**Kick-off: planetary gearbox with flange output, two ratios**

Our dealers supply builders of rotary tables and light robot joints. These builders bolt the load straight to the gearbox and want no bearing of their own. We will make a coaxial planetary gearbox with a turning output flange, in 7:1 and 28:1, 1,500 of each a year.

**Duty**
- 75 N m rated at the output for both ratios, twice that when accelerating, three times in a sudden stop, both directions.
- Input 3,000 rpm continuous, 6,000 rpm maximum.
- 3,250 N radially at the output face and 1,300 N axially, together. Main bearings should last 20,000 h at these loads and 3,000 rpm.
- Backlash at most 8 arcmin. Noise at most 65 dB(A) at 1 m, since people work alongside.
- Gear case sealed to IP65, greased for life, any mounting position.

**It must fit**
- Load: ISO 9409-1, size 63: 40 H7 register, seven M6 and one 6 H7 dowel hole on a 63 mm circle.
- Machine: 90 H7 bore, eight M6 on a 109 mm circle.
- Motor: the customer's 80 mm servo, typically 750 W and 2.4 N m. Its pilot is 70 mm, with four M6 on a 90 mm circle and a plain 19 mm shaft up to 40 mm long. Another motor face must not mean a new gear case.
- Envelope: 135 mm diameter; 145 mm long for 7:1 and 180 mm for 28:1.
- Mass: 5 kg and 6.5 kg.

**Service.** A dealer must be able to lift out the output shaft and reset its bearings without a press.

**Cost.** Works cost €380 for 7:1 and €540 for 28:1. We are a turning and gear-cutting shop. We cannot grind gear flanks or nitride, and won't buy machines for this job.

The designer's answer:

**What the loads come to**

At 95% efficiency a stage, 75 N m out needs 75 / 7 / 0.95 = 11.3 N m in at 7:1, and 75 / 28 / 0.95² = 3.0 N m at 28:1. A 2.4 N m motor therefore gives 16 and 61 N m continuously; at 28:1 a short overload gives full torque, but at 7:1 that takes a much larger motor. I size the gearbox for 75 N m in both.

**Getting two ratios from one set of gears**

1. *Two stages for 28:1.* With a fixed ring of 108 teeth, 28:1 in one stage would need a sun of 108 / 27 = 4 teeth. So 7:1 is the output stage of both versions (18, 45 and 108 teeth), and the long one adds a 4:1 stage (36, 36, 108). Carrier, planets, sun and main bearings are shared at 3,000 sets a year, which serves the cost aim. The second stage adds 33 mm.

2. *Module 0.6.* The ring's pitch diameter is 67.1, so a 7:1 sun has 11.2. At module 1 it would have 11 teeth and be undercut.

3. *Helical teeth, 15°.* Spur teeth give no thrust but are louder. Over a 16 face the overlap is 16 × sin 15° / (π × 0.6) = 2.2. The price is thrust: 10.7 N m / 5.59 mm × tan 15° = 514 N on the output sun, reversing with torque.

4. *Ring teeth cut in the housing.* A separate pressed ring adds a piece and a fit. The housing is tempered 42CrMo4, with its teeth generated after heat treatment and left unquenched, since we cannot correct distorted flanks. Suns and planets are 16MnCr5, hobbed to size and given a thin case so that they move little. They are roll-tested and matched in sets. Flank grinding would give less backlash, but we cannot do it, so 8 arcmin depends on the matching.

**Carrying the customer's load on the disc**

5. *Disc and planet carrier are one forging.* A bolted disc would put a joint in the most heavily loaded place. From 78 bar, about 1.6 kg would become chips.

6. *A taper roller bearing in front, two angular contact bearings behind.* They stand either side of the planets, with load centres about 72 apart. A radial 3,250 N at the face puts 3,250 × 88 / 72 = 4.0 kN on the front one. Lasting 20,000 h at 429 rpm, a ball bearing there would need about 32 kN of dynamic rating, far beyond a thin section. The 32911 (55 x 80 x 17) has 44 kN. A crossed roller bearing would also do, but I expect it to cost more than these three. The rear 71811 B have a 40° angle because they take the taper's thrust and any pull on the disc. One alone would fall short of 20,000 h at 7:1, so a matched pair shares the load in tandem.

7. *The planets pass through the front cup.* They sweep 68.3 and the cup's smallest bore is 69.5, so the loaded carrier winds in from the front.

8. *Preload by end plate and shim.* The rear bearings slide on the carrier. With the rear of the gearbox off and six M4 screws out, the carrier winds out without a press.

**Planets that must not tilt**

9. Each output pin carries 75 / (3 × 0.01957) = 1,280 N, and the helix tilts each planet with 171 N × 28 mm = 4.8 N m. A full complement of eighteen 2.5 x 15 needles, almost as long as the planet, is there to resist both. The first stage carries only 168 N a pin and 0.5 N m of tilt, so it has a bought cage K 6 x 9 x 8. The needles' life in both stages must be worked out before release.

**No end float in any sun**

10. At this helix, 0.1 mm of sun float would add 2.4 arcmin at the disc. The input hub therefore runs in a preloaded pair of 71906 bearings, which also keeps thrust off the motor. The pair sits in a steel sleeve, as a 50 K rise would open a seat in the aluminium by about 0.03 mm relative to the steel ring, more than its 0.01 mm grip. The retainer's six screws also bolt the sleeve's flange to the rear housing. The first carrier has a preloaded pair of 71811 AC. The suns' tips run free, which helps them to centre among their planets. The output sun's 9.4 neck sees 69 MPa at rated torque and 208 MPa in a sudden stop.

**Meeting other motor faces**

11. *A separate adapter.* Another motor face changes this one block. It and the rear housing are 6061-T6: together about 303 cm³, they would weigh 1.6 kg more in steel and put the short version over 5 kg.

12. *A clamp ring on a slit hub* grips the plain shaft without a key's play. Its M6 screw is reached through a plugged hole in the adapter. At 14 N m it should hold about 75 N m, against 34 N m in a sudden stop; a slip test must confirm it.

**Keeping grease in**

13. Lip seals run on the disc and the hub, over hardened, ground tracks. The hub's track moves at 8.8 m/s at 6,000 rpm, so that seal is FKM. O-rings close the steel spigots. There are no cables; the machine's run outside, as the sun fills the centre.

**Making**
- Steel housings: turned, ring teeth generated on the lathe, drilled, seats and pilot ground, painted with fits masked.
- Output carrier: forged, turned, bored, windows milled, seal track hardened, ground. First carrier: turned from bar, bored, windows milled, ground.
- Suns and planets: turned, hobbed, case-hardened, fits ground.
- Pins: turned, hardened, ground.
- Hubs: turned, slit, track hardened, ground. Clamp ring: turned, milled, slit.
- End plate, retainer: turned, drilled. Spacer: turned, ground. Input sleeve: turned, drilled, ground. Shims: laser-cut from hard strip, lapped to suit. Washers: stamped.
- Rear housings turned, adapter milled; both anodised.
- Bought: bearings, needles, seals, O-rings, snap ring, plug, dowels, screws.

**Assembly**
1. Put the output seal and front cone on the carrier from behind. Load each planet with needles and washers, slide it into its window and press in its pin.
2. Press the cup into the housing and wind the carrier in along the helix. Push the seal flush.
3. From behind, fit both rear bearings, facing the same way, then shim, end plate and O-ring; check preload.
4. For 28:1, build the first carrier into its ring housing with bearings, snap ring and ground spacer. Wind its sun into the output planets.
5. Press sun and bearings onto the hub. Slip the sleeve into the rear housing, warm both, set the hub in, and add shim, retainer and seal.
6. Grease, then wind this unit into mesh by hand. Drive in the dowel and tighten the four housing screws.
7. Fit clamp ring, adapter and plug. Measure backlash, run in, check for leaks.

**Check against the brief**
- Ratios 7:1 and 28:1: met.
- 75 N m rated, with peaks and stops: to be tested. The thin case on small teeth is the point to watch: root and flank stresses, and the sun neck's fatigue, are still to be calculated.
- 3,000 and 6,000 rpm: to be tested for heat. The input bearings keep their grip in the steel sleeve. The sleeve's own fit in the aluminium opens from 0.02 to about 0.05 mm at a 50 K rise, and there only its clamped flange holds it centred. If it shifts in the test, it needs a tighter fit.
- Bearing life, 20,000 h: estimated as enough, to be confirmed by the rear bearings' maker. The front bearing reaches about 115,000 h under radial load. Full push as well makes 0.4 × 4.0 + 1.94 × 2.1 = 5.7 kN, or about 35,000 h before preload, which its maker must count in. With full pull as well I estimate 11,000 h at best at 7:1 for one rear bearing alone. Two in tandem have 2^0.7 = 1.62 times the rating, which gives 11,000 × 1.62³ = 47,000 h at best. As this is the best case, the maker must confirm before release a rating that gives one alone at least 20,000 / 1.62³ = 4,700 h. At 28:1 they turn a quarter as fast and last four times as long. A dealer can replace them with a puller.
- Backlash: estimated 6 and 7 arcmin with 0.015 mm off each tooth, to be tested. Another 0.01 mm off each would add 3.5 and 4 arcmin and miss 8, so the sets need tooth-thickness limits that keep within it.
- Noise: to be tested.
- IP65: to be tested. It covers the gear case only; the clamp's room is closed by the motor without a gasket.
- Greased for life, any position: to be tested.
- Load, machine and motor faces: met, with registers of 40, 90 and 70 and hole circles of 63, 109 and 90. The load centres in the 40 register only, not on the disc's 78 outside. The shaft bore ends 48 from the motor face, 8 beyond the longest shaft.
- Other motor faces: met by the adapter alone, as long as the shaft is 19 mm; another shaft also needs a new hub or a sleeve.
- Envelope: met, 122 diameter, 138.5 and 171.5 long, against 135, 145 and 180.
- Mass: estimated 4.7 and 6.3 kg, to be weighed. The volumes add up to about 11.1 kg for the pair, against 11.5 allowed. The long version has only 0.2 kg left for its grease, so the fill has to be worked out.
- Service without a press: met for the output shaft, and its bearings are reset with a lapped shim. Its planet pins need a puller.
- Works cost: not costed; both versions must be, against €380 and €540, before release. Shared output stage, unground flanks, ring teeth in the housing and the choice of main bearings serve it; the second rear bearing and the input sleeve add to it.

design.py (build123d, millimetres) builds the pieces and their assembly, and ends with product, the parts list, where each made piece names the folder of its shop programs. Its other words: bodies: what moves as one, the first standing still; joins: how the copies of a body hold; joints: a tree, each at 0 in the pose drawn; couples: gears, screws, belts and cables; order: each copy with the way it comes from, and how far; show: about six seconds of the product at work; carries: the load of its use; yearly: how many are made in a year; spec: the ratings, loads, sizes and flows of such a product; tools: tool points with their payload. Part 1 of 2:

FILE: design.py
"""Helical planetary gearbox with disc output: the short version (7:1) and the long one (28:1)."""

import math

from build123d import *


# ---- The two versions; heights are from the motor face
SPACING = 126
SHORT_HEIGHT, LONG_HEIGHT = 138.5, 171.5
SHORT_REAR_TOP, LONG_REAR_TOP = 70, 64
RING_TOP = 110.5
BODY_D = 94
EDGE, LEAD_IN = 0.3, 0.5  # broken edges; chamfers of seats and spigots
SLIP, PRESS, LIGHT_PRESS = 0.05, 0.025, 0.01  # off a spigot; onto a pressed shank; in a bearing's seat
CLOSE_SLIP = 0.02  # off the pilot and the input sleeve, and at each bearing ring that slides as its preload is set

# ---- Gears: right-hand planets and rings, left-hand suns
MODULE, PRESSURE_ANGLE, HELIX = 0.6, 20, 15
ADDENDUM, DEDENDUM = MODULE, 1.25 * MODULE
THINNING = 0.015  # off each tooth; with the needles' play, and no end float in any sun, this leaves 6 arcmin of backlash at the disc, 7 with two stages
RING_TEETH, PLANETS = 108, 3
SUN_TEETH, PLANET_TEETH, FACE = 18, 45, 16
FIRST_SUN_TEETH, FIRST_PLANET_TEETH, FIRST_FACE = 36, 36, 9
OVERHANG = 0.5  # suns and rings are this much wider than their planets at each end
RATIO = 1 + RING_TEETH / SUN_TEETH
FIRST_RATIO = 1 + RING_TEETH / FIRST_SUN_TEETH
TRANSVERSE_MODULE = MODULE / math.cos(math.radians(HELIX))
ORBIT = TRANSVERSE_MODULE * (SUN_TEETH + PLANET_TEETH) / 2
FIRST_ORBIT = TRANSVERSE_MODULE * (FIRST_SUN_TEETH + FIRST_PLANET_TEETH) / 2
RING_TIP_D = TRANSVERSE_MODULE * RING_TEETH - 2 * ADDENDUM
SUN_PHASE = 180 / SUN_TEETH  # turns a tooth of the sun toward each planet

# ---- Planet pins, needles and washers
PIN_D, PIN_L, NEEDLE_D, NEEDLES = 12, 45, 2.5, 18  # a full complement, as long as the planet's bore: it holds the planet square against the tilt of its helix
FIRST_PIN_D, FIRST_PIN_L, FIRST_NEEDLE_D, FIRST_NEEDLES = 6, 27, 1.5, 9  # K 6 x 9 x 8
PIN_CHAMFER, PIN_LEAD_L, PIN_SUNK = 0.6, 2, 0.2  # the tapered nose finds washers and needles
NEEDLE_PLAY, FIRST_NEEDLE_PLAY, NEEDLE_FLOAT = 0.005, 0.01, 0.2  # needles and cages are picked by grade to keep this play
RACE_D, FIRST_RACE_D = PIN_D + PRESS, FIRST_PIN_D + 2 * LIGHT_PRESS
PULLER_THREAD, PULLER_DEPTH = 6, 7  # an output pin is hollow: grease escapes through it, and it is drawn out by this thread
KNOCK_OUT_D = 3  # behind each first-stage pin, for the same two ends
WASHER_T, WASHER_D, FIRST_WASHER_D, WASHER_PLAY = 1.21, 20, 12, 0.2
WASHER_RECESS = 0.4  # each washer lies in a recess of its planet, and shuts the needles in
WINDOW_ROOM, WINDOW_R = 0.9, 4.5  # at each face of a planet; corner radius

# ---- Bearings
FRONT_BEARING = (55, 80, 17, 5.4, 33)  # taper roller 32911, 44 kN: bore, outside, width, roller, number of rollers
CUP_W, CUP_BORE, CUP_ANGLE, ROLLER_L = 14, 69.5, 11.65, 11.5
CONE_SEAT_D, CUP_SEAT_D = FRONT_BEARING[0] + PRESS, FRONT_BEARING[1] - PRESS  # m5 and N7, as the load may turn with either ring
REAR_BEARING = (55, 72, 9, 4.5, 26)  # angular contact 71811, two in tandem at 40 degrees for the taper's thrust, and a pair at 25 on the first carrier: bore, outside, width, ball, number of balls
INPUT_BEARING = (30, 47, 9, 4.76, 18)  # angular contact 71906 at 25 degrees, a pair on each hub
SHIM_T = 0.61  # each shim is picked and lapped to give its bearings 0.01 of preload, and one thickness is drawn

# ---- Output end; z is from the disc's face
DISC_D = 78
DISC_T, DISC_TRACK_Z, DISC_LEAD_D = 13.5, -10, 75  # the seal goes on from behind, over this lead-in
DISC_PCD, DISC_HOLES, DISC_THREAD, DISC_SINK_D, DISC_DOWEL_D = 63, 8, 6, 9, 6  # the hole pattern and register of ISO 9409-1, size 63
DISC_THREAD_DEPTH, DISC_DOWEL_DEPTH = 10, 10
RECESS_D, RECESS_DEPTH, STEP_D = 40, 10.5, 37  # H7 register for the load, drawn at its nominal size
STEP_DEPTH = 14.5
NOSE_D, NOSE_Z = 89.6, -4.5
PILOT_D, PILOT_Z = 90 - CLOSE_SLIP, -17  # 90 h7, for the machine's bore
FLANGE_D, FLANGE_Z, FLANGE_T = 122, -26, 7
FLANGE_PCD, FLANGE_HOLES, FLANGE_HOLE_D = 109, 8, 6.6
OUTPUT_SEAL = (DISC_D, 87, 6)  # shaft, bore, and a width
DIMPLES, DIMPLE_D, DIMPLE_DEPTH, DIMPLE_PCD = 25, 2, 0.5, 83.6
SEAL_FLOOR_Z, SEAL_LEAD_L, DISC_ROOM_D = NOSE_Z - OUTPUT_SEAL[2], 1, 81
FRONT_Z, REAR_Z = -31.5, -52  # the faces of the main bearings that look at the planets
FRONT_SHOULDER_D, REAR_SHOULDER_D, DISC_SHOULDER_D = 73, 69, 66
MESH_Z = -42.5  # middle of the planets
PIN_SPREAD = 0.015  # the cage grows by this as its pins are pressed in, and is ground so much smaller
CAGE_D = REAR_BEARING[0] - CLOSE_SLIP - PIN_SPREAD  # g6 with the pins in: the rear bearings slide on it, so the carrier lifts out once the end plate is off
WINDOW_W, WINDOW_FLOOR, THROAT_D = 34, 5, 22
PLATE_D, PLATE_T, PLATE_PILOT = 60, 4, 1  # the end plate preloads the main bearings and keeps the planet pins in
PLATE_PCD, PLATE_THREAD, PLATE_SCREW_L, PLATE_THREAD_DEPTH = 44, 4, 10, 9.5
PLATE_Z = REAR_Z - 2 * REAR_BEARING[2] + PLATE_PILOT  # its inner face
CARRIER_END = PLATE_Z + SHIM_T

# ---- Housing joints
REGISTER_D, SPIGOT_L, LONG_SPIGOT_L, SPIGOT_ROOM = 78, 5, 9.5, 0.5  # the long housing's spigot holds its second rear bearing
ORING_BORE, ORING_CORD, ORING_FLOOR_D, ORING_GROOVE_W = 75, 1.5, 75.7, 2
JOINT_PCD, JOINT_ANGLE, JOINT_THREAD, JOINT_THREAD_DEPTH, JOINT_HOLE_D = 85, 30, 4, 9.5, 4.5
JOINT_HEAD_D, JOINT_HEAD_DEPTH = 7.4, 5
SHORT_SCREW_L, LONG_SCREW_L = 40, 80
DOWEL_D, DOWEL_L, LONG_DOWEL_L, DOWEL_DEPTH, DOWEL_ANGLE, DOWEL_PASSAGE_D = 4, 12, 60, 7, 135, 4.3
DOWEL_SLIP_D = 4.1  # the spigot centres a joint and the dowel only clocks it, so the dowel is tight in one piece and has room in the other
REAR_FLOOR_Z = LONG_REAR_TOP - SPIGOT_L - SPIGOT_ROOM

# ---- First stage of the long version; z is from the motor face
# Its two bearings stand face to face, preloaded: the carrier has no end float, but can tilt enough for its sun to centre itself in the output planets
FIRST_MESH_Z, FIRST_CAGE_D, FIRST_CAGE_L = 79, 59, 14
FIRST_WINDOW_W, FIRST_WINDOW_FLOOR, FIRST_THROAT_D = 30, 6, 26
FIRST_CAGE_Z, FIRST_CAGE_TOP = FIRST_MESH_Z - FIRST_CAGE_L / 2, FIRST_MESH_Z + FIRST_CAGE_L / 2
FIRST_END, FIRST_JOURNAL_TOP = FIRST_CAGE_Z - REAR_BEARING[2], FIRST_CAGE_TOP + REAR_BEARING[2]
BORE_RING, BORE_RING_GROOVE_W, SNAP_RING_GAP = (68, 73.6, 2), 2.15, 6  # snap ring SB 72: inside, outside, thickness
# A groove is its floor diameter, lower flank and width; the preload holds this ring against its upper flank
BORE_RING_GROOVE = (BORE_RING[1], FIRST_JOURNAL_TOP + BORE_RING[2] - BORE_RING_GROOVE_W, BORE_RING_GROOVE_W)
SPACER_BORE, SPACER_T = 67, FIRST_END - REAR_FLOOR_Z  # each spacer is ground to give 0.02 of preload, and one thickness is drawn

# ---- Suns and their sockets
SHANK_D, SOCKET_DEPTH, SOCKET_BOSS_D, VENT_D = 12, 14, 20, 8  # the vent lets the air out as the shank is pressed in, and the shank then plugs it
KNURL_L = 4  # the ground shank centres the sun; a hard straight knurl behind it cuts into the socket's mouth at any angle, and is drawn plain
SUN_NECK_D, SUN_REACH, FIRST_SUN_REACH = 9.4, 18, 6.5  # reach: from the middle of the planets to the socket's mouth
SUN_NOSE, SUN_ROOM = 1, 0.7  # the teeth's chamfered ends find the mesh; the tip runs free, so the sun shares the load among its planets
ROOT, HOB_RUN_OUT = 0.5, 9  # root: eases the corner beside the teeth
SHORT_HUB_TOP = SHORT_HEIGHT + MESH_Z - SUN_REACH
LONG_HUB_TOP = FIRST_MESH_Z - FIRST_SUN_REACH
FIRST_CARRIER_TOP = LONG_HEIGHT + MESH_Z - SUN_REACH

# ---- Input hub, clamp and rear housing; z is from the motor face
MOTOR_SHAFT_D, MOTOR_BORE_END = 19, 48  # G6 bore for a servo's shaft, drawn at its nominal size
HUB_Z, HUB_D = 6, 24
SLIT_W, SLIT_TOP = 1.5, 25
# Two bearings stand face to face against a collar of the hub, preloaded by the retainer: they take the sun's thrust both ways, and none reaches the motor
COLLAR_D, COLLAR_T = 34.5, 2
RETAINER_D, RETAINER_T, RETAINER_PILOT, INPUT_SHOULDER_D = 66, 3, 1.5, 38.5
RETAINER_PCD, RETAINER_THREAD, RETAINER_SCREW_L, RETAINER_THREAD_DEPTH = 57, 3, 12, 7.5
RETAINER_Z = REAR_FLOOR_Z + SHIM_T
INPUT_BEARING_TOP = RETAINER_Z - RETAINER_PILOT
COLLAR_TOP = INPUT_BEARING_TOP - INPUT_BEARING[2]
INPUT_BEARING_Z = COLLAR_TOP - COLLAR_T - INPUT_BEARING[2]
INPUT_SEAL, INPUT_SEAL_TOP = (28, 40, 7), 36
# A steel sleeve holds both bearings, as a seat in the aluminium would let go of them when warm; the retainer's screws also clamp its flange
SLEEVE_D, SLEEVE_FLANGE_T, SLEEVE_ROOM = 51, 2.5, 0.2
SLEEVE_SEAT_Z, SLEEVE_FLOOR_Z = REAR_FLOOR_Z - SLEEVE_FLANGE_T, INPUT_SEAL_TOP - SLEEVE_ROOM
TRACK_LEAD_D, TRACK_LEAD_Z, TRACK_Z = 25.3, SLIT_TOP + 0.5, INPUT_SEAL_TOP - INPUT_SEAL[2]  # lead-in to DIN 3760, beyond the slit, which the lips pass without touching
GREASE_ROOM_D = 70
CLAMP_D, CLAMP_T, CLAMP_PLAY = 52, 16, 0.03  # with 14 N m on its screw it grips the motor shaft with 75 N m
CLAMP_THREAD, CLAMP_SCREW_L, CLAMP_SCREW_X, CLAMP_SEAT_Y, CLAMP_HOLE_D, CLAMP_HEAD_D = 6, 16, -19, 7, 6.6, 11.1
BALANCE_D, BALANCE_R, BALANCE_ANGLES = 6, 19, (-44, -15, 14)  # these holes balance the slit and the screw's pocket

# ---- Motor adapter
ADAPTER_W, ADAPTER_H, ADAPTER_CORNER = 88, 33, 7
ADAPTER_BORE_D, REAR_SPIGOT_L = 60, 5
MOTOR_PILOT_D, MOTOR_PILOT_DEPTH, MOTOR_PCD, MOTOR_THREAD, MOTOR_THREAD_DEPTH = 70, 5, 90, 6, 12  # face of an 80 mm servo
ADAPTER_PCD, ADAPTER_ANGLE, ADAPTER_THREAD, ADAPTER_THREAD_DEPTH = 82, 60, 5, 10.5
ADAPTER_SCREW_L, ADAPTER_HOLE_D, ADAPTER_HEAD_D, ADAPTER_HEAD_DEPTH = 35, 5.5, 9.5, 7
PLUG_THREAD, PLUG_PITCH, PLUG_L, PLUG_COLLAR_D, PLUG_COLLAR_T = 10, 1, 8, 14, 3  # DIN 908
PLUG_SEAT_D, PLUG_THREAD_DEPTH, ACCESS_Z = 15, 10, HUB_Z + CLAMP_T / 2

COARSE = {3: 0.5, 4: 0.7, 5: 0.8, 6: 1}
CAP_HEADS = {4: (7, 3), 5: (8.5, 4), 6: (10, 5)}  # head diameter, key
SUNK_HEADS = {3: (6.72, 2), 4: (8.96, 2.5)}  # the same of ISO 10642
CLEARANCE = {3: 3.4, 4: 4.5}
REAM_STOCK, REAM_ROOM, DRILL_POINT = 0.2, 0.6, 0.3  # the point's height is this share of the diameter
UP = (Align.CENTER, Align.CENTER, Align.MIN)
DOWN = (Align.CENTER, Align.CENTER, Align.MAX)


# ---- Sketches and features that several pieces share
def around(pcd, count, start=0):
    """Centres on a bolt circle."""
    angles = [math.radians(start + 360 * k / count) for k in range(count)]
    return [(pcd / 2 * math.cos(a), pcd / 2 * math.sin(a)) for a in angles]


JOINT_SCREWS = around(JOINT_PCD, 4, JOINT_ANGLE)
ADAPTER_SCREWS = around(ADAPTER_PCD, 4, ADAPTER_ANGLE)
MOTOR_SCREWS = around(MOTOR_PCD, 4, 45)
PLATE_SCREWS, RETAINER_SCREWS = around(PLATE_PCD, 6, 30), around(RETAINER_PCD, 6)
DOWEL_AT, ADAPTER_DOWEL_AT = around(JOINT_PCD, 2, DOWEL_ANGLE)
DISC_DOWEL_AT, *DISC_SCREWS = around(DISC_PCD, DISC_HOLES)
BALANCE_HOLES = [around(2 * BALANCE_R, 1, angle)[0] for angle in BALANCE_ANGLES]


def chamfered(corners):
    """The (radius, z) points of each corner of a closed outline; a corner is (diameter, z) or (diameter, z, chamfer)."""
    points = [Vector(d / 2, z) for d, z, *_ in corners]
    result = []
    for k, (here, corner) in enumerate(zip(points, corners)):
        ends = [here + (points[n % len(points)] - here).normalized() * corner[2] for n in (k - 1, k + 1)] if corner[2:] else [here]
        result.append([(p.X, p.Y) for p in ends])
    return result


def half_section(outside, inside):
    """The face that a turned piece is revolved from; outside and inside both run from top to bottom."""
    with BuildSketch(Plane.XZ) as section:
        Polygon(*[p for corner in chamfered(outside + inside[::-1]) for p in corner], align=None)
    return section.sketch


def groove_section(groove, open_d):
    floor_d, z, width = groove
    return half_section([(open_d, z + width), (open_d, z)], [(floor_d, z + width), (floor_d, z)])


def journal_d(size):
    """A bearing's seat on a shaft, k5."""
    return size[0] + LIGHT_PRESS


def seat_d(size):
    """A bearing's seat in a housing, in the middle of the fit M6."""
    return size[1] - LIGHT_PRESS


def sliding_seat_d(size):
    """The seat of an outer ring that slides, H7."""
    return size[1] + CLOSE_SLIP


def oring_groove(seam):
    return ORING_FLOOR_D, seam - (SPIGOT_L + ORING_GROOVE_W) / 2, ORING_GROOVE_W


def blind_hole(d, depth, drill_d, drill_depth, mouth_d):
    """A hole down from z = 0: countersunk mouth, finished part, and the drill's end."""
    wall = [(mouth_d, 0), (d, (d - mouth_d) / 2), (d, -depth), (drill_d, -depth), (drill_d, -drill_depth)]
    with BuildPart() as hole:
        revolve(half_section(wall, [(0, 0), (0, -drill_depth - DRILL_POINT * drill_d)]), Axis.Z)
    return hole.part


def tapped_hole(size, depth, mouth_d=None):
    return blind_hole(size, depth, size - COARSE[size], depth + 2 * COARSE[size], mouth_d or size + 2 * EDGE)


def reamed_hole(d, depth):
    return blind_hole(d, depth, d - REAM_STOCK, depth + REAM_ROOM, d + 2 * EDGE)


def underside(z):
    return Plane(origin=(0, 0, z), x_dir=(1, 0, 0), z_dir=(0, 0, -1))


def from_below(centres, z):
    return [underside(z).location * Pos(x, -y) for x, y in centres]


def lead(teeth):
    """The length in which a gear's helix goes once round."""
    return math.pi * TRANSVERSE_MODULE * teeth / math.tan(math.radians(HELIX))


def helical_teeth(teeth, width, z=0, hand=1, ring=False):
    """An involute outline, extruded along the helix. At the middle, +x has a gap of the gear; for a ring this is its hollow."""
    pitch_r = TRANSVERSE_MODULE * teeth / 2
    pressure = math.atan(math.tan(math.radians(PRESSURE_ANGLE)) * TRANSVERSE_MODULE / MODULE)
    base_r = pitch_r * math.cos(pressure)
    root_r, tip_r = pitch_r - DEDENDUM, pitch_r + DEDENDUM
    thickness = math.pi * TRANSVERSE_MODULE / 2 + (THINNING if ring else -THINNING)

    def flank(r, centre, side):
        roll = math.acos(min(1, base_r / r))
        angle = centre + side * (thickness / 2 / pitch_r + math.tan(pressure) - pressure - math.tan(roll) + roll)
        return r * math.cos(angle), r * math.sin(angle)

    start_r, step = max(root_r, base_r), 2 * math.pi / teeth
    radii = [start_r + (tip_r - start_r) * share for share in (0, 0.15, 0.4, 0.7, 1)]
    edges = []
    for k in range(teeth):
        centre = step * (k if ring else k + 0.5)
        rising, falling = [flank(r, centre, -1) for r in radii], [flank(r, centre, 1) for r in radii[::-1]]
        gap = [falling[-1], flank(root_r, centre, 1), flank(root_r, centre + step, -1), flank(start_r, centre + step, -1)]
        edges += [Edge.make_spline(rising), Edge.make_line(rising[-1], falling[0]), Edge.make_spline(falling)]
        edges += [Edge.make_line(a, b) for a, b in zip(gap, gap[1:]) if math.dist(a, b) > 1e-6]
    twist = hand * 360 * width / lead(teeth)
    outline = Pos(0, 0, z - width / 2) * Rot(0, 0, -twist / 2) * Face(Wire(edges))
    return Solid.extrude_linear_with_rotation(outline, (0, 0, z - width / 2), (0, 0, width), twist)


def tip_d(teeth):
    return TRANSVERSE_MODULE * teeth + 2 * ADDENDUM


def ring_land(z, face, above_d, below_d):
    """The corners of a bore where its ring teeth stand."""
    top, bottom = z + face / 2 + OVERHANG, z - face / 2 - OVERHANG
    return [(above_d, top), (RING_TIP_D, top), (RING_TIP_D, bottom), (below_d, bottom)]


def spigot(seam, length):
    """The corners of a steel housing's lower end."""
    return [(BODY_D, seam, EDGE), (REGISTER_D - SLIP, seam), (REGISTER_D - SLIP, seam - length, LEAD_IN)]


def register(top, spigot_l):
    return [(REGISTER_D, top, LEAD_IN), (REGISTER_D, top - spigot_l - SPIGOT_ROOM)]


def socket(top):
    """The corners of the bore that takes a sun's shank."""
    return [(SHANK_D, top, LEAD_IN), (SHANK_D, top - SOCKET_DEPTH), (VENT_D, top - SOCKET_DEPTH)]


def sun_room(z, face):
    """Where a carrier's throat ends, over its sun."""
    return z + face / 2 + OVERHANG + SUN_NOSE + SUN_ROOM


def window_sections(z, face, width, floor):
    with BuildSketch(*[Plane.YZ.rotated((0, 0, 360 * k / PLANETS)).offset(floor) for k in range(PLANETS)]) as windows:
        with Locations((0, z)):
            RectangleRounded(width, face + 2 * WINDOW_ROOM, WINDOW_R)
    return windows.sketch


SHORT_SEAM, LONG_SEAM = SHORT_REAR_TOP - SHORT_HEIGHT, RING_TOP - LONG_HEIGHT


# ---- Housings
def housing_outline(seam, spigot_l):
    outside = [(NOSE_D, NOSE_Z, 0.2), (NOSE_D, PILOT_Z + EDGE), (PILOT_D, PILOT_Z), (PILOT_D, FLANGE_Z), (FLANGE_D, FLANGE_Z, EDGE),
               (FLANGE_D, FLANGE_Z - FLANGE_T, EDGE), (BODY_D, FLANGE_Z - FLANGE_T), *spigot(seam, spigot_l)]
    cup_mouth = FRONT_Z + CUP_W + LEAD_IN
    inside = [(OUTPUT_SEAL[1] + 2 * EDGE, NOSE_Z), (OUTPUT_SEAL[1], NOSE_Z - SEAL_LEAD_L), (OUTPUT_SEAL[1], SEAL_FLOOR_Z), (DISC_ROOM_D, SEAL_FLOOR_Z), (DISC_ROOM_D, cup_mouth + 1),
              (CUP_SEAT_D, cup_mouth), (CUP_SEAT_D, FRONT_Z), (FRONT_SHOULDER_D, FRONT_Z), *ring_land(MESH_Z, FACE, FRONT_SHOULDER_D, REAR_SHOULDER_D),
              (REAR_SHOULDER_D, REAR_Z), (seat_d(REAR_BEARING), REAR_Z), (seat_d(REAR_BEARING), seam - spigot_l, LEAD_IN)]
    return outside, inside


def housing(seam, spigot_l):
    with BuildPart() as part:
        revolve(half_section(*housing_outline(seam, spigot_l)), Axis.Z)
        revolve(groove_section(oring_groove(seam), REGISTER_D), Axis.Z, mode=Mode.SUBTRACT)
        with Locations((0, 0, FLANGE_Z)):
            with PolarLocations(FLANGE_PCD / 2, FLANGE_HOLES):
                Hole(FLANGE_HOLE_D / 2)
        with Locations(*from_below(JOINT_SCREWS, seam)):
            add(tapped_hole(JOINT_THREAD, JOINT_THREAD_DEPTH), mode=Mode.SUBTRACT)
        with Locations(*from_below([DOWEL_AT], seam)):
            add(reamed_hole(DOWEL_D, DOWEL_DEPTH), mode=Mode.SUBTRACT)
        add(helical_teeth(RING_TEETH, FACE + 4 * OVERHANG, MESH_Z, ring=True), mode=Mode.SUBTRACT)
    return part.part


def make_short_housing():
    return housing(SHORT_SEAM, SPIGOT_L)


def make_long_housing():
    return housing(LONG_SEAM, LONG_SPIGOT_L)


def ring_housing_outline():
    seat, mouth = sliding_seat_d(REAR_BEARING), register(RING_TOP, LONG_SPIGOT_L)
    outside = [(BODY_D, RING_TOP, EDGE), *spigot(LONG_REAR_TOP, SPIGOT_L)]
    inside = [*mouth, (seat, mouth[-1][1], LEAD_IN), *ring_land(FIRST_MESH_Z, FIRST_FACE, seat, seat), (seat, LONG_REAR_TOP - SPIGOT_L, LEAD_IN)]
    return outside, inside


def make_ring_housing():
    with BuildPart() as part:
        revolve(half_section(*ring_housing_outline()), Axis.Z)
        revolve(groove_section(oring_groove(LONG_REAR_TOP), REGISTER_D), Axis.Z, mode=Mode.SUBTRACT)
        revolve(groove_section(BORE_RING_GROOVE, BORE_RING[0]), Axis.Z, mode=Mode.SUBTRACT)
        with Locations(*JOINT_SCREWS):
            Cylinder(JOINT_HOLE_D / 2, RING_TOP, align=UP, mode=Mode.SUBTRACT)
        with Locations(DOWEL_AT):
            Cylinder(DOWEL_PASSAGE_D / 2, RING_TOP, align=UP, mode=Mode.SUBTRACT)
        add(helical_teeth(RING_TEETH, FIRST_FACE + 4 * OVERHANG, FIRST_MESH_Z, ring=True), mode=Mode.SUBTRACT)
    return part.part


def rear_housing_outline(top):
    bottom, recess, mouth = ADAPTER_H - REAR_SPIGOT_L, RETAINER_D + WASHER_PLAY, register(top, SPIGOT_L)
    outside = [(BODY_D, top, EDGE), (BODY_D, ADAPTER_H, EDGE), (ADAPTER_BORE_D - SLIP, ADAPTER_H), (ADAPTER_BORE_D - SLIP, bottom, LEAD_IN)]
    grease_room = [(GREASE_ROOM_D, mouth[-1][1], EDGE), (GREASE_ROOM_D, REAR_FLOOR_Z)] if top > LONG_REAR_TOP else []
    inside = [*mouth, *grease_room, (recess, REAR_FLOOR_Z), (recess, SLEEVE_SEAT_Z), (SLEEVE_D, SLEEVE_SEAT_Z, EDGE), (SLEEVE_D, SLEEVE_FLOOR_Z),
              (INPUT_SEAL[1], SLEEVE_FLOOR_Z), (INPUT_SEAL[1], bottom + SEAL_LEAD_L), (INPUT_SEAL[1] + 2 * EDGE, bottom)]
    return outside, inside


def rear_housing(top):
    with BuildPart() as part:
        revolve(half_section(*rear_housing_outline(top)), Axis.Z)
        with Locations(*from_below(JOINT_SCREWS, ADAPTER_H)):
            CounterBoreHole(JOINT_HOLE_D / 2, JOINT_HEAD_D / 2, JOINT_HEAD_DEPTH)
        with Locations(*from_below(ADAPTER_SCREWS, ADAPTER_H)):
            add(tapped_hole(ADAPTER_THREAD, ADAPTER_THREAD_DEPTH), mode=Mode.SUBTRACT)
        with Locations(*[(x, y, SLEEVE_SEAT_Z) for x, y in RETAINER_SCREWS]):
            add(tapped_hole(RETAINER_THREAD, RETAINER_THREAD_DEPTH), mode=Mode.SUBTRACT)
        with Locations(*from_below([ADAPTER_DOWEL_AT], ADAPTER_H)):
            add(reamed_hole(DOWEL_D, DOWEL_DEPTH), mode=Mode.SUBTRACT)
        with Locations((*DOWEL_AT, top)):
            add(reamed_hole(DOWEL_SLIP_D, DOWEL_DEPTH), mode=Mode.SUBTRACT)
        with Locations(DOWEL_AT):  # the dowel is driven in through here, once the sun is wound into mesh
            Cylinder(DOWEL_PASSAGE_D / 2, top - DOWEL_DEPTH, align=UP, mode=Mode.SUBTRACT)
    return part.part


def make_short_rear_housing():
    return rear_housing(SHORT_REAR_TOP)


def make_long_rear_housing():
    return rear_housing(LONG_REAR_TOP)


def make_adapter():
    with BuildPart() as part:
        with BuildSketch() as square:
            Rectangle(ADAPTER_W, ADAPTER_W)
            chamfer(square.vertices(), ADAPTER_CORNER)
        extrude(amount=ADAPTER_H)
        bore = [(ADAPTER_BORE_D + 2 * LEAD_IN, ADAPTER_H), (ADAPTER_BORE_D, ADAPTER_H - LEAD_IN), (ADAPTER_BORE_D, MOTOR_PILOT_DEPTH),
                (MOTOR_PILOT_D, MOTOR_PILOT_DEPTH), (MOTOR_PILOT_D, LEAD_IN), (MOTOR_PILOT_D + 2 * LEAD_IN, 0)]
        revolve(half_section(bore, [(0, ADAPTER_H), (0, 0)]), Axis.Z, mode=Mode.SUBTRACT)
        with Locations(*from_below(MOTOR_SCREWS, 0)):
            add(tapped_hole(MOTOR_THREAD, MOTOR_THREAD_DEPTH), mode=Mode.SUBTRACT)
        with Locations(*from_below(ADAPTER_SCREWS, 0)):
            CounterBoreHole(ADAPTER_HOLE_D / 2, ADAPTER_HEAD_D / 2, ADAPTER_HEAD_DEPTH)
        with Locations((*ADAPTER_DOWEL_AT, ADAPTER_H)):
            add(reamed_hole(DOWEL_SLIP_D, DOWEL_DEPTH), mode=Mode.SUBTRACT)
        with Locations(Pos(CLAMP_SCREW_X, ADAPTER_W / 2, ACCESS_Z) * Rot(-90, 0, 0)):  # the key reaches the clamp screw here
            Cylinder(PLUG_SEAT_D / 2, PLUG_COLLAR_T, align=DOWN, mode=Mode.SUBTRACT)
            Cylinder(PLUG_THREAD / 2, PLUG_COLLAR_T + PLUG_THREAD_DEPTH, align=DOWN, mode=Mode.SUBTRACT)
            Cylinder((PLUG_THREAD - PLUG_PITCH) / 2, ADAPTER_W / 2, align=DOWN, mode=Mode.SUBTRACT)
    return part.part


# ---- Carriers
def output_carrier_outline():
    cone_z, room = FRONT_Z + FRONT_BEARING[2], sun_room(MESH_Z, FACE)
    outside = [(DISC_D, 0, LEAD_IN), (DISC_D, DISC_TRACK_Z), (DISC_LEAD_D, -DISC_T), (DISC_SHOULDER_D, -DISC_T), (DISC_SHOULDER_D, cone_z), (CONE_SEAT_D, cone_z),
               (CONE_SEAT_D, FRONT_Z), (CAGE_D, FRONT_Z - LEAD_IN), (CAGE_D, CARRIER_END, LEAD_IN)]
    recess = [(RECESS_D, 0, EDGE), (RECESS_D, -RECESS_DEPTH), (STEP_D, -RECESS_DEPTH), (STEP_D, -STEP_DEPTH), (0, -STEP_DEPTH)]
    return outside, [*recess, (0, room), (THROAT_D, room), (THROAT_D, CARRIER_END, LEAD_IN)]


def pin_hole(d, length):
    with BuildPart() as hole:
        Cylinder(d / 2, length + PIN_SUNK, align=DOWN)
        Cone(d / 2, d / 2 + EDGE, EDGE, align=DOWN)
    return hole.part


def make_output_carrier():
    with BuildPart() as part:
        revolve(half_section(*output_carrier_outline()), Axis.Z)
        with Locations(*DISC_SCREWS):
            add(tapped_hole(DISC_THREAD, DISC_THREAD_DEPTH, DISC_SINK_D), mode=Mode.SUBTRACT)
        with Locations(DISC_DOWEL_AT):
            add(reamed_hole(DISC_DOWEL_D, DISC_DOWEL_DEPTH), mode=Mode.SUBTRACT)
        with Locations(*from_below(around(2 * ORBIT, PLANETS), CARRIER_END)):
            add(pin_hole(PIN_D, PIN_L), mode=Mode.SUBTRACT)
        with Locations(*from_below(PLATE_SCREWS, CARRIER_END)):
            add(tapped_hole(PLATE_THREAD, PLATE_THREAD_DEPTH), mode=Mode.SUBTRACT)
        extrude(window_sections(MESH_Z, FACE, WINDOW_W, WINDOW_FLOOR), amount=CAGE_D / 2, mode=Mode.SUBTRACT)
    return part.part


def first_carrier_outline():
    journal, room = journal_d(REAR_BEARING), sun_room(FIRST_MESH_Z, FIRST_FACE)
    outside = [(SOCKET_BOSS_D, FIRST_CARRIER_TOP, LEAD_IN), (SOCKET_BOSS_D, FIRST_JOURNAL_TOP), (journal, FIRST_JOURNAL_TOP, LEAD_IN), (journal, FIRST_CAGE_TOP),
               (FIRST_CAGE_D, FIRST_CAGE_TOP), (FIRST_CAGE_D, FIRST_CAGE_Z), (journal, FIRST_CAGE_Z), (journal, FIRST_END, LEAD_IN)]
    return outside, [*socket(FIRST_CARRIER_TOP), (VENT_D, room), (FIRST_THROAT_D, room), (FIRST_THROAT_D, FIRST_END, LEAD_IN)]


def make_first_carrier():
    pins = around(2 * FIRST_ORBIT, PLANETS)
    with BuildPart() as part:
        revolve(half_section(*first_carrier_outline()), Axis.Z)
        with Locations(*from_below(pins, FIRST_END)):
            add(pin_hole(FIRST_PIN_D, FIRST_PIN_L), mode=Mode.SUBTRACT)
            Hole(KNOCK_OUT_D / 2)
        extrude(window_sections(FIRST_MESH_Z, FIRST_FACE, FIRST_WINDOW_W, FIRST_WINDOW_FLOOR), amount=FIRST_CAGE_D / 2, mode=Mode.SUBTRACT)
    return part.part


def pin_outline(d, length, bore=0):
    outside = [(d - 2 * PIN_CHAMFER, length), (d, length - PIN_LEAD_L), (d, 0, EDGE)]
    return outside, [(bore, length), (bore, 0)]


def make_planet_pin():
    with BuildPart() as part:
        revolve(half_section(*pin_outline(RACE_D, PIN_L, PULLER_THREAD - COARSE[PULLER_THREAD])), Axis.Z)
        with Locations(underside(0)):
            add(tapped_hole(PULLER_THREAD, PULLER_DEPTH), mode=Mode.SUBTRACT)
    return part.part


def make_first_planet_pin():
    with BuildPart() as part:
        revolve(half_section(*pin_outline(FIRST_RACE_D, FIRST_PIN_L)), Axis.Z)
    return part.part


def flat_ring(bore, outside, thickness, holes=(), hole_d=0):
    with BuildPart() as part:
        with BuildSketch():
            Circle(outside / 2)
            Circle(bore / 2, mode=Mode.SUBTRACT)
            if holes:
                with Locations(*holes):
                    Circle(hole_d / 2, mode=Mode.SUBTRACT)
        extrude(amount=thickness)
    return part.part


def make_thrust_washer():
    return flat_ring(PIN_D + WASHER_PLAY, WASHER_D, WASHER_T)


def make_first_thrust_washer():
    return flat_ring(FIRST_PIN_D + WASHER_PLAY, FIRST_WASHER_D, WASHER_T)


# ---- What preloads the bearings; a plate's pilot points up from z = 0
END_PLATE = (PLATE_D, PLATE_T - PLATE_PILOT, REAR_BEARING[0] - SLIP, PLATE_PILOT, THROAT_D)
RETAINER = (RETAINER_D, RETAINER_T, INPUT_BEARING[1] - SLIP, RETAINER_PILOT, INPUT_SHOULDER_D)
PRELOAD_SHIM = (THROAT_D + 1, REAR_BEARING[0] - 1, SHIM_T, PLATE_SCREWS, CLEARANCE[PLATE_THREAD])
INPUT_SHIM = (INPUT_BEARING[1] + WASHER_PLAY, RETAINER_D, SHIM_T, RETAINER_SCREWS, CLEARANCE[RETAINER_THREAD])


def plate_outline(d, thickness, pilot_d, pilot_l, bore):
    outside = [(pilot_d, pilot_l, EDGE), (pilot_d, 0), (d, 0, EDGE), (d, -thickness, EDGE)]
    return outside, [(bore, pilot_l, EDGE), (bore, -thickness, EDGE)]


def plate(size, screws, thread):
    with BuildPart() as part:
        revolve(half_section(*plate_outline(*size)), Axis.Z)
        with Locations(*from_below(screws, -size[1])):
            CounterSinkHole(CLEARANCE[thread] / 2, SUNK_HEADS[thread][0] / 2, counter_sink_angle=90)
    return part.part


def make_end_plate():
    return plate(END_PLATE, PLATE_SCREWS, PLATE_THREAD)


def make_bearing_retainer():
    return plate(RETAINER, RETAINER_SCREWS, RETAINER_THREAD)


def make_preload_shim():
    return flat_ring(*PRELOAD_SHIM)


def make_input_shim():
    return flat_ring(*INPUT_SHIM)


def spacer_outline():
    d = REAR_BEARING[1] - SLIP
    return [(d, SPACER_T, EDGE), (d, 0, EDGE)], [(SPACER_BORE, SPACER_T, EDGE), (SPACER_BORE, 0, EDGE)]


def make_carrier_spacer():
    with BuildPart() as part:
        revolve(half_section(*spacer_outline()), Axis.Z)
    return part.part


def sleeve_outline():
    """The flange's upper face lies on z = 0."""
    d, seat = SLEEVE_D - CLOSE_SLIP, seat_d(INPUT_BEARING)
    shoulder, end = INPUT_BEARING_Z - REAR_FLOOR_Z, INPUT_SEAL_TOP - REAR_FLOOR_Z
    outside = [(RETAINER_D, 0, EDGE), (RETAINER_D, -SLEEVE_FLANGE_T, EDGE), (d, -SLEEVE_FLANGE_T), (d, end, LEAD_IN)]
    return outside, [(seat, 0, EDGE), (seat, shoulder), (INPUT_SHOULDER_D, shoulder), (INPUT_SHOULDER_D, end)]


def make_input_sleeve():
    with BuildPart() as part:
        revolve(half_section(*sleeve_outline()), Axis.Z)
        with Locations(*RETAINER_SCREWS):
            Hole(CLEARANCE[RETAINER_THREAD] / 2)
    return part.part


# ---- Gears; z = 0 is the middle of the planets
def planet_outline(teeth, face, bore, washer_d):
    half, floor, recess_d = face / 2, face / 2 - WASHER_RECESS, washer_d + WASHER_PLAY
    inside = [(recess_d, half), (recess_d, floor), (bore, floor, 0.2), (bore, -floor, 0.2), (recess_d, -floor), (recess_d, -half)]
    return [(tip_d(teeth), half, EDGE), (tip_d(teeth), -half, EDGE)], inside


def planet(teeth, face, bore, washer_d):
    with BuildPart() as part:
        revolve(half_section(*planet_outline(teeth, face, bore, washer_d)), Axis.Z)
        add(helical_teeth(teeth, face + 2 * OVERHANG), mode=Mode.INTERSECT)
    return part.part


PLANET = (PLANET_TEETH, FACE, RACE_D + 2 * NEEDLE_D + NEEDLE_PLAY, WASHER_D)
FIRST_PLANET = (FIRST_PLANET_TEETH, FIRST_FACE, FIRST_RACE_D + 2 * FIRST_NEEDLE_D + FIRST_NEEDLE_PLAY, FIRST_WASHER_D)
SUN = (SUN_TEETH, FACE, SUN_REACH)
FIRST_SUN = (FIRST_SUN_TEETH, FIRST_FACE, FIRST_SUN_REACH)


def make_planet():
    return planet(*PLANET)


def make_first_planet():
    return planet(*FIRST_PLANET)


def sun_outline(teeth, face, reach):
    half, end = face / 2 + OVERHANG, -reach - SOCKET_DEPTH
    blank = [(tip_d(teeth), half + SUN_NOSE, SUN_NOSE), (tip_d(teeth), -half, EDGE)]
    if teeth == SUN_TEETH:  # the hob runs out over a neck
        shank = [(SUN_NECK_D, -half), (SUN_NECK_D, -half - HOB_RUN_OUT + 2), (SHANK_D + PRESS, -half - HOB_RUN_OUT - 0.5)]
    else:
        shank = [(SHANK_D + PRESS + 2 * ROOT, -half), (SHANK_D + PRESS, -half - ROOT)]
    return [*blank, *shank, (SHANK_D + PRESS, end, LEAD_IN)], [(0, half + SUN_NOSE), (0, end)]


def sun(teeth, face, reach):
    outside, inside = sun_outline(teeth, face, reach)
    blank, shank = outside[:2], outside[2:]
    with BuildPart() as part:
        revolve(half_section(blank, [(0, z) for _, z, _ in blank]), Axis.Z)
        add(helical_teeth(teeth, face + 4 * OVERHANG + 2 * SUN_NOSE, hand=-1), mode=Mode.INTERSECT)
        revolve(half_section(shank, [(0, shank[0][1]), inside[-1]]), Axis.Z)
    return part.part


def make_sun():
    return sun(*SUN)


def make_first_sun():
    return sun(*FIRST_SUN)


# ---- Input hub and clamp
def hub_outline(top):
    journal, collar_z, clamp_top = journal_d(INPUT_BEARING), COLLAR_TOP - COLLAR_T, HUB_Z + CLAMP_T
    outside = [(SOCKET_BOSS_D, top, LEAD_IN), (SOCKET_BOSS_D, INPUT_BEARING_TOP), (journal, INPUT_BEARING_TOP, LEAD_IN), (journal, COLLAR_TOP),
               (COLLAR_D, COLLAR_TOP), (COLLAR_D, collar_z), (journal, collar_z), (journal, INPUT_BEARING_Z, LEAD_IN), (INPUT_SEAL[0], INPUT_BEARING_Z),
               (INPUT_SEAL[0], TRACK_Z), (TRACK_LEAD_D, TRACK_LEAD_Z), (TRACK_LEAD_D, clamp_top), (HUB_D - CLAMP_PLAY, clamp_top), (HUB_D - CLAMP_PLAY, HUB_Z, LEAD_IN)]
    return outside, [*socket(top), (VENT_D, MOTOR_BORE_END), (MOTOR_SHAFT_D, MOTOR_BORE_END), (MOTOR_SHAFT_D, HUB_Z, LEAD_IN)]


def input_hub(top):
    with BuildPart() as part:
        revolve(half_section(*hub_outline(top)), Axis.Z)
        Box(CLAMP_D, SLIT_W, SLIT_TOP, align=UP, mode=Mode.SUBTRACT)
    return part.part


def make_short_input_hub():
    return input_hub(SHORT_HUB_TOP)


def make_long_input_hub():
    return input_hub(LONG_HUB_TOP)


def clamp_outline():
    half = CLAMP_T / 2
    return [(CLAMP_D, half, LEAD_IN), (CLAMP_D, -half, LEAD_IN)], [(HUB_D, half, EDGE), (HUB_D, -half, EDGE)]


def make_clamp_ring():
    with BuildPart() as part:
        revolve(half_section(*clamp_outline()), Axis.Z)
        with Locations(*BALANCE_HOLES):
            Hole(BALANCE_D / 2)
        with Locations(Pos(CLAMP_SCREW_X, 0, 0) * Rot(-90, 0, 0)):
            Cylinder(CLAMP_THREAD / 2, CLAMP_D, mode=Mode.SUBTRACT)
            Cylinder(CLAMP_HOLE_D / 2, CLAMP_D, align=UP, mode=Mode.SUBTRACT)
            with Locations((0, 0, CLAMP_SEAT_Y)):  # a pocket for the screw's head, open to the rim
                Cylinder(CLAMP_HEAD_D / 2, CLAMP_D, align=UP, mode=Mode.SUBTRACT)
                Box(CLAMP_D, CLAMP_HEAD_D, CLAMP_D, align=(Align.MAX, Align.CENTER, Align.MIN), mode=Mode.SUBTRACT)
        Box(CLAMP_D, SLIT_W, CLAMP_T, align=(Align.MAX, Align.CENTER, Align.CENTER), mode=Mode.SUBTRACT)
    return part.part


# ---- Bought pieces
def bearing_ring(size, outer):
    """One ring of an angular contact bearing; the outer ring bears with its bottom face, and has no shoulder at the top."""
    bore, outside, width, ball, _ = size
    pitch_d = (bore + outside) / 2
    small, large = (pitch_d + 0.6 * ball, outside) if outer else (bore, pitch_d - 0.6 * ball)
    round_out, round_in = (0.04 * width, 0.1) if outer else (0.1, 0.04 * width)
    with BuildPart() as ring:
        with BuildSketch(Plane.XZ):
            Polygon(*[p for corner in chamfered([(large, width, round_out), (large, 0, round_out), (small, 0, round_in), (small, width, round_in)]) for p in corner], align=None)
            with Locations((pitch_d / 2, width / 2)):
                Circle(0.51 * ball, mode=Mode.SUBTRACT)
                if outer:
                    Rectangle(0.95 * ball, width, align=(Align.CENTER, Align.MIN), mode=Mode.SUBTRACT)
        revolve(axis=Axis.Z)
    return ring.part


def bearing_balls(size):
    bore, outside, width, ball, count = size
    pitch_r = (bore + outside) / 4
    with BuildPart() as balls:
        with BuildSketch(Plane.XZ):  # the cage
            with Locations((pitch_r, width / 2 + 0.2 * ball)):
                Rectangle(0.35 * ball, 0.8 * ball)
        revolve(axis=Axis.Z)
        with Locations((0, 0, width / 2)):
            with PolarLocations(pitch_r, count):
                Sphere(ball / 2)
    return balls.part


def make_front_bearing_outer_ring():
    """The cup; its back lies on z = 0."""
    outside, mouth_d = FRONT_BEARING[1], CUP_BORE + 2 * CUP_W * math.tan(math.radians(CUP_ANGLE))
    with BuildPart() as cup:
        revolve(half_section([(outside, CUP_W, EDGE), (outside, 0, 1)], [(mouth_d, CUP_W), (CUP_BORE, 0)]), Axis.Z)
    return cup.part


def make_front_bearing_inner_ring():
    """The cone with its rollers and cage, which lift out of the cup as one."""
    bore, _, width, roller, count = FRONT_BEARING
    angle, middle, play = math.radians(CUP_ANGLE), (CUP_W + 1) / 2, 0.04
    apex = -(CUP_BORE / 2 - play) / math.tan(angle)
    length = (middle - apex) / math.cos(angle)
    half = math.atan(roller / 2 / length)
    low, high = middle - ROLLER_L / 2 + 0.6, middle + ROLLER_L / 2 + 1.2

    def across(z, lean, more=0):
        return 2 * ((z - apex) * math.tan(lean) + more), z

    race, cage = angle - 2 * half, angle - half
    ribs = [(across(high, race, 0.35 * roller)[0], width), across(high, race, 0.35 * roller), across(high, race, play),
            across(low, race, play), across(low, race, 0.12 * roller), (across(low, race, 0.12 * roller)[0], 0)]
    with BuildPart() as cone:
        revolve(half_section(ribs, [(bore, width, 1), (bore, 0, EDGE)]), Axis.Z)
        revolve(half_section(*[[across(z, cage, share * roller) for z in (high + 1, low - 2)] for share in (0.25, 0.12)]), Axis.Z)
        with Locations(*[Rot(0, 0, 360 * k / count) * Pos(0, 0, apex) * Rot(0, math.degrees(cage), 0) * Pos(0, 0, length) for k in range(count)]):
            Cone((length - ROLLER_L / 2) * math.tan(half), (length + ROLLER_L / 2) * math.tan(half), ROLLER_L)
    return cone.part


def make_rear_bearing_outer_ring():
    return bearing_ring(REAR_BEARING, True)


def make_rear_bearing_inner_ring():
    return bearing_ring(REAR_BEARING, False)


def make_rear_bearing_balls():
    return bearing_balls(REAR_BEARING)


def make_carrier_bearing_outer_ring():
    return bearing_ring(REAR_BEARING, True)


def make_carrier_bearing_inner_ring():
    return bearing_ring(REAR_BEARING, False)


def make_carrier_bearing_balls():
    return bearing_balls(REAR_BEARING)


def make_input_bearing_outer_ring():
    return bearing_ring(INPUT_BEARING, True)


def make_input_bearing_inner_ring():
    return bearing_ring(INPUT_BEARING, False)


def make_input_bearing_balls():
    return bearing_balls(INPUT_BEARING)


def needle_room(face):
    return face - 2 * WASHER_RECESS - NEEDLE_FLOAT


def make_needle_set():
    """A full complement of needle rollers."""
    pitch_d, length = RACE_D + NEEDLE_D + NEEDLE_PLAY / 2, needle_room(FACE)
    with BuildPart() as needles:
        # The grease that holds the needles in their planet until the pin is in stands as a thin band between them
        Cylinder(pitch_d / 2 + 0.1 * NEEDLE_D, length / 2)
        Hole(pitch_d / 2 - 0.1 * NEEDLE_D)
        with PolarLocations(pitch_d / 2, NEEDLES):
            Cylinder(NEEDLE_D / 2, length)
    return needles.part


def make_first_needle_set():
    """Needle rollers in their cage."""
    pitch_d, width = FIRST_RACE_D + FIRST_NEEDLE_D + FIRST_NEEDLE_PLAY / 2, needle_room(FIRST_FACE)
    with BuildPart() as needles:
        Cylinder(pitch_d / 2 + 0.35 * FIRST_NEEDLE_D, width)
        Hole(pitch_d / 2 - 0.15 * FIRST_NEEDLE_D)
        with PolarLocations(pitch_d / 2, FIRST_NEEDLES):
            Cylinder(FIRST_NEEDLE_D / 2, width - 1.3 * FIRST_NEEDLE_D)
    return needles.part


def lip_seal(size, dimples=0):
    """A rotary shaft seal with a dust lip; its air side lies on z = 0."""
    # Drawn as fitted, without the oversize of its rim and the grip of its lips
    shaft, bore, width = size
    r, room = shaft / 2, (bore - shaft) / 2
    case = [(0.96, 0), (1, 0.04), (1, 0.9), (0.93, 1), (0.76, 1), (0.72, 0.95), (0.72, 0.28)]
    lips = [(0.3, 0.28), (0.25, 0.42), (0.3, 0.56), (0.3, 0.76), (0.36, 0.8), (0.36, 0.88), (0.3, 0.95), (0.23, 0.95), (0, 0.72), (0.19, 0.28), (0, 0.12), (0, 0.05), (0.17, 0.08), (0.2, 0)]
    with BuildPart() as seal:
        with BuildSketch(Plane.XZ):
            Polygon(*[(r + a * room, b * width) for a, b in case], *[(r + a * width, b * width) for a, b in lips], align=None)
            with Locations((r + 0.34 * width, 0.66 * width)):
                Circle(0.07 * width)  # the garter spring
        revolve(axis=Axis.Z)
        if dimples:
            with PolarLocations(DIMPLE_PCD / 2, dimples, start_angle=90):
                Hole(DIMPLE_D / 2, DIMPLE_DEPTH)
    return seal.part


def make_output_seal():
    return lip_seal(OUTPUT_SEAL, DIMPLES)


def make_input_seal():
    return lip_seal(INPUT_SEAL)


def make_o_ring():
    with BuildPart() as ring:
        Torus((ORING_BORE + ORING_CORD) / 2, ORING_CORD / 2)
    return ring.part


def make_bore_snap_ring():
    inside, outside, thickness = BORE_RING
    with BuildPart() as ring:
        with BuildSketch():
            Circle(outside / 2)
            Circle(inside / 2, mode=Mode.SUBTRACT)
            Rectangle(SNAP_RING_GAP, outside, align=(Align.CENTER, Align.MAX), mode=Mode.SUBTRACT)
        extrude(amount=thickness)
    return ring.part


def dowel(length):
    with BuildPart() as pin:
        Cylinder(DOWEL_D / 2, length, align=UP)
        chamfer(pin.edges().filter_by(GeomType.CIRCLE), 0.4)
    return pin.part


def make_dowel():
    return dowel(DOWEL_L)


def make_long_dowel():
    return dowel(LONG_DOWEL_L)


def cap_screw(size, length):
    head_d, key = CAP_HEADS[size]
    with BuildPart() as screw:
        revolve(half_section([(head_d, size, 0.1 * size), (head_d, 0), (size, 0), (size, -length, 0.12 * size)], [(0, size), (0, -length)]), Axis.Z)
        with BuildSketch(Plane.XY.offset(size)):
            RegularPolygon(key / 2, 6, major_radius=False)
        extrude(amount=-0.55 * size, mode=Mode.SUBTRACT)
    return screw.part


def make_short_housing_screw():
    return cap_screw(JOINT_THREAD, SHORT_SCREW_L)


def make_long_housing_screw():
    return cap_screw(JOINT_THREAD, LONG_SCREW_L)


def make_adapter_screw():
    return cap_screw(ADAPTER_THREAD, ADAPTER_SCREW_L)


def make_clamp_screw():
    return cap_screw(CLAMP_THREAD, CLAMP_SCREW_L)


def sunk_screw(size, length):
    head_d, key = SUNK_HEADS[size]
    with BuildPart() as screw:
        revolve(half_section([(head_d, 0), (size, (size - head_d) / 2), (size, -length, 0.1 * size)], [(0, 0), (0, -length)]), Axis.Z)
        with BuildSketch():
            RegularPolygon(key / 2, 6, major_radius=False)
        extrude(amount=-0.4 * size, mode=Mode.SUBTRACT)
    return screw.part


def make_plate_screw():
    return sunk_screw(PLATE_THREAD, PLATE_SCREW_L)

def make_retainer_screw():
    return sunk_screw(RETAINER_THREAD, RETAINER_SCREW_L)


def make_access_plug():
    undercut_d, undercut_z = PLUG_THREAD - 1.6 * PLUG_PITCH, -1.5 * PLUG_PITCH
    outside = [(PLUG_COLLAR_D, PLUG_COLLAR_T, LEAD_IN), (PLUG_COLLAR_D, 0), (undercut_d, 0), (undercut_d, undercut_z), (PLUG_THREAD, undercut_z), (PLUG_THREAD, -PLUG_L, 0.7)]
    with BuildPart() as plug:
        revolve(half_section(outside, [(0, PLUG_COLLAR_T), (0, -PLUG_L)]), Axis.Z)
        with BuildSketch(Plane.XY.offset(PLUG_COLLAR_T)):
            RegularPolygon(2.5, 6, major_radius=False)
        extrude(amount=-5, mode=Mode.SUBTRACT)
    return plug.part


# ---- Places
SHORT, LONG = Pos(-SPACING / 2, 0, 0), Pos(SPACING / 2, 0, 0)
UNITS = [SHORT, LONG]
DISCS = [SHORT * Pos(0, 0, SHORT_HEIGHT), LONG * Pos(0, 0, LONG_HEIGHT)]
FLIP = Rot(180, 0, 0)
PINS = [disc * Rot(0, 0, 360 * k / PLANETS) * Pos(ORBIT, 0, 0) for disc in DISCS for k in range(PLANETS)]
FIRST_PINS = [LONG * Rot(0, 0, 360 * k / PLANETS) * Pos(FIRST_ORBIT, 0, 0) for k in range(PLANETS)]
FRONT_SEATS = [disc * Pos(0, 0, FRONT_Z) for disc in DISCS]
REAR_SEATS = [disc * Pos(0, 0, z) * FLIP for disc in DISCS for z in (REAR_Z, REAR_Z - REAR_BEARING[2])]
INPUT_SEATS = [unit * at for unit in UNITS for at in (Pos(0, 0, INPUT_BEARING_Z), Pos(0, 0, INPUT_BEARING_TOP) * FLIP)]
CARRIER_SEATS = [LONG * Pos(0, 0, FIRST_JOURNAL_TOP) * FLIP, LONG * Pos(0, 0, FIRST_END)]
WASHER_SEATS, FIRST_WASHER_SEATS = [(WASHER_RECESS - face / 2 - WASHER_T, face / 2 - WASHER_RECESS) for face in (FACE, FIRST_FACE)]
SEAMS = [(SHORT, SHORT_REAR_TOP), (LONG, RING_TOP), (LONG, LONG_REAR_TOP)]
DOWEL_SEAMS = [*[unit * Pos(*ADAPTER_DOWEL_AT, ADAPTER_H) for unit in UNITS], SHORT * Pos(*DOWEL_AT, SHORT_REAR_TOP)]

if __name__ == "__main__":
    carrier, gear, first_gear, sun_gear = make_output_carrier(), make_planet(), make_first_planet(), make_sun()
    pin, first_pin, needles, first_needles = make_planet_pin(), make_first_planet_pin(), make_needle_set(), make_first_needle_set()
    washer, first_washer, shim, input_shim = make_thrust_washer(), make_first_thrust_washer(), make_preload_shim(), make_input_shim()
    end_plate, retainer, plate_screw, retainer_screw = make_end_plate(), make_bearing_retainer(), make_plate_screw(), make_retainer_screw()
    front = make_front_bearing_outer_ring(), make_front_bearing_inner_ring()
    rear = make_rear_bearing_outer_ring(), make_rear_bearing_balls(), make_rear_bearing_inner_ring()
    first_bearing = make_carrier_bearing_outer_ring(), make_carrier_bearing_balls(), make_carrier_bearing_inner_ring()
    hub_bearing = make_input_bearing_outer_ring(), make_input_bearing_balls(), make_input_bearing_inner_ring()
    adapter, clamp, plug, sleeve = make_adapter(), make_clamp_ring(), make_access_plug(), make_input_sleeve()
    output_seal, input_seal, o_ring, short_dowel = make_output_seal(), make_input_seal(), make_o_ring(), make_dowel()
    short_screw, long_screw, adapter_screw, clamp_screw = make_short_housing_screw(), make_long_housing_screw(), make_adapter_screw(), make_clamp_screw()
    assembly = Compound(children=[
        DISCS[0] * make_short_housing(),  # Short housing-1
        DISCS[1] * make_long_housing(),  # Long housing-1
        LONG * make_ring_housing(),  # Ring housing-1
        SHORT * make_short_rear_housing(),  # Short rear housing-1
        LONG * make_long_rear_housing(),  # Long rear housing-1
        *[unit * adapter for unit in UNITS],  # Adapter
        *[disc * carrier for disc in DISCS],  # Output carrier
        *[disc * Pos(0, 0, NOSE_Z) * FLIP * output_seal for disc in DISCS],  # Output seal
        *[seat * front[0] for seat in FRONT_SEATS],  # Front bearing outer ring
        *[seat * front[1] for seat in FRONT_SEATS],  # Front bearing inner ring
        *[seat * rear[0] for seat in REAR_SEATS],  # Rear bearing outer ring
        *[seat * rear[1] for seat in REAR_SEATS],  # Rear bearing balls
        *[seat * rear[2] for seat in REAR_SEATS],  # Rear bearing inner ring
        *[disc * Pos(0, 0, PLATE_Z) * shim for disc in DISCS],  # Preload shim
        *[disc * Pos(0, 0, PLATE_Z - PLATE_PILOT) * end_plate for disc in DISCS],  # End plate
        *[disc * at * plate_screw for disc in DISCS for at in from_below(PLATE_SCREWS, PLATE_Z - PLATE_T)],  # Plate screw
        *[at * Pos(0, 0, MESH_Z) * Rot(0, 0, 180 / PLANET_TEETH) * gear for at in PINS],  # Planet
        *[at * Pos(0, 0, MESH_Z) * needles for at in PINS],  # Needle set
        *[at * Pos(0, 0, CARRIER_END + PIN_SUNK) * pin for at in PINS],  # Planet pin
        *[at * Pos(0, 0, MESH_Z + z) * washer for at in PINS for z in WASHER_SEATS],  # Thrust washer
        *[disc * Pos(0, 0, MESH_Z) * Rot(0, 0, SUN_PHASE) * sun_gear for disc in DISCS],  # Sun
        LONG * make_first_carrier(),  # First carrier-1
        *[seat * first_bearing[0] for seat in CARRIER_SEATS],  # Carrier bearing outer ring
        *[seat * first_bearing[1] for seat in CARRIER_SEATS],  # Carrier bearing balls
        *[seat * first_bearing[2] for seat in CARRIER_SEATS],  # Carrier bearing inner ring
        LONG * Pos(0, 0, FIRST_JOURNAL_TOP) * make_bore_snap_ring(),  # Bore snap ring-1
        LONG * Pos(0, 0, REAR_FLOOR_Z) * make_carrier_spacer(),  # Carrier spacer-1
        *[at * Pos(0, 0, FIRST_MESH_Z) * Rot(0, 0, 180 / FIRST_PLANET_TEETH) * first_gear for at in FIRST_PINS],  # First planet
        *[at * Pos(0, 0, FIRST_MESH_Z) * first_needles for at in FIRST_PINS],  # First needle set
        *[at * Pos(0, 0, FIRST_END + PIN_SUNK) * first_pin for at in FIRST_PINS],  # First planet pin
        *[at * Pos(0, 0, FIRST_MESH_Z + z) * first_washer for at in FIRST_PINS for z in FIRST_WASHER_SEATS],  # First thrust washer
        LONG * Pos(0, 0, FIRST_MESH_Z) * make_first_sun(),  # First sun-1
        SHORT * make_short_input_hub(),  # Short input hub-1
        LONG * make_long_input_hub(),  # Long input hub-1
        *[seat * hub_bearing[0] for seat in INPUT_SEATS],  # Input bearing outer ring
        *[seat * hub_bearing[1] for seat in INPUT_SEATS],  # Input bearing balls
        *[seat * hub_bearing[2] for seat in INPUT_SEATS],  # Input bearing inner ring
        *[unit * Pos(0, 0, REAR_FLOOR_Z) * sleeve for unit in UNITS],  # Input sleeve
        *[unit * Pos(0, 0, REAR_FLOOR_Z) * input_shim for unit in UNITS],  # Input shim
        *[unit * Pos(0, 0, RETAINER_Z) * FLIP * retainer for unit in UNITS],  # Bearing retainer
        *[unit * Pos(x, y, RETAINER_Z + RETAINER_T) * retainer_screw for unit in UNITS for x, y in RETAINER_SCREWS],  # Retainer screw
        *[unit * Pos(0, 0, TRACK_Z) * input_seal for unit in UNITS],  # Input seal
        *[unit * Pos(0, 0, ACCESS_Z) * clamp for unit in UNITS],  # Clamp ring
        *[unit * Pos(CLAMP_SCREW_X, CLAMP_SEAT_Y, ACCESS_Z) * Rot(-90, 0, 0) * clamp_screw for unit in UNITS],  # Clamp screw
        *[unit * Pos(0, 0, seam - SPIGOT_L / 2) * o_ring for unit, seam in SEAMS],  # O-ring
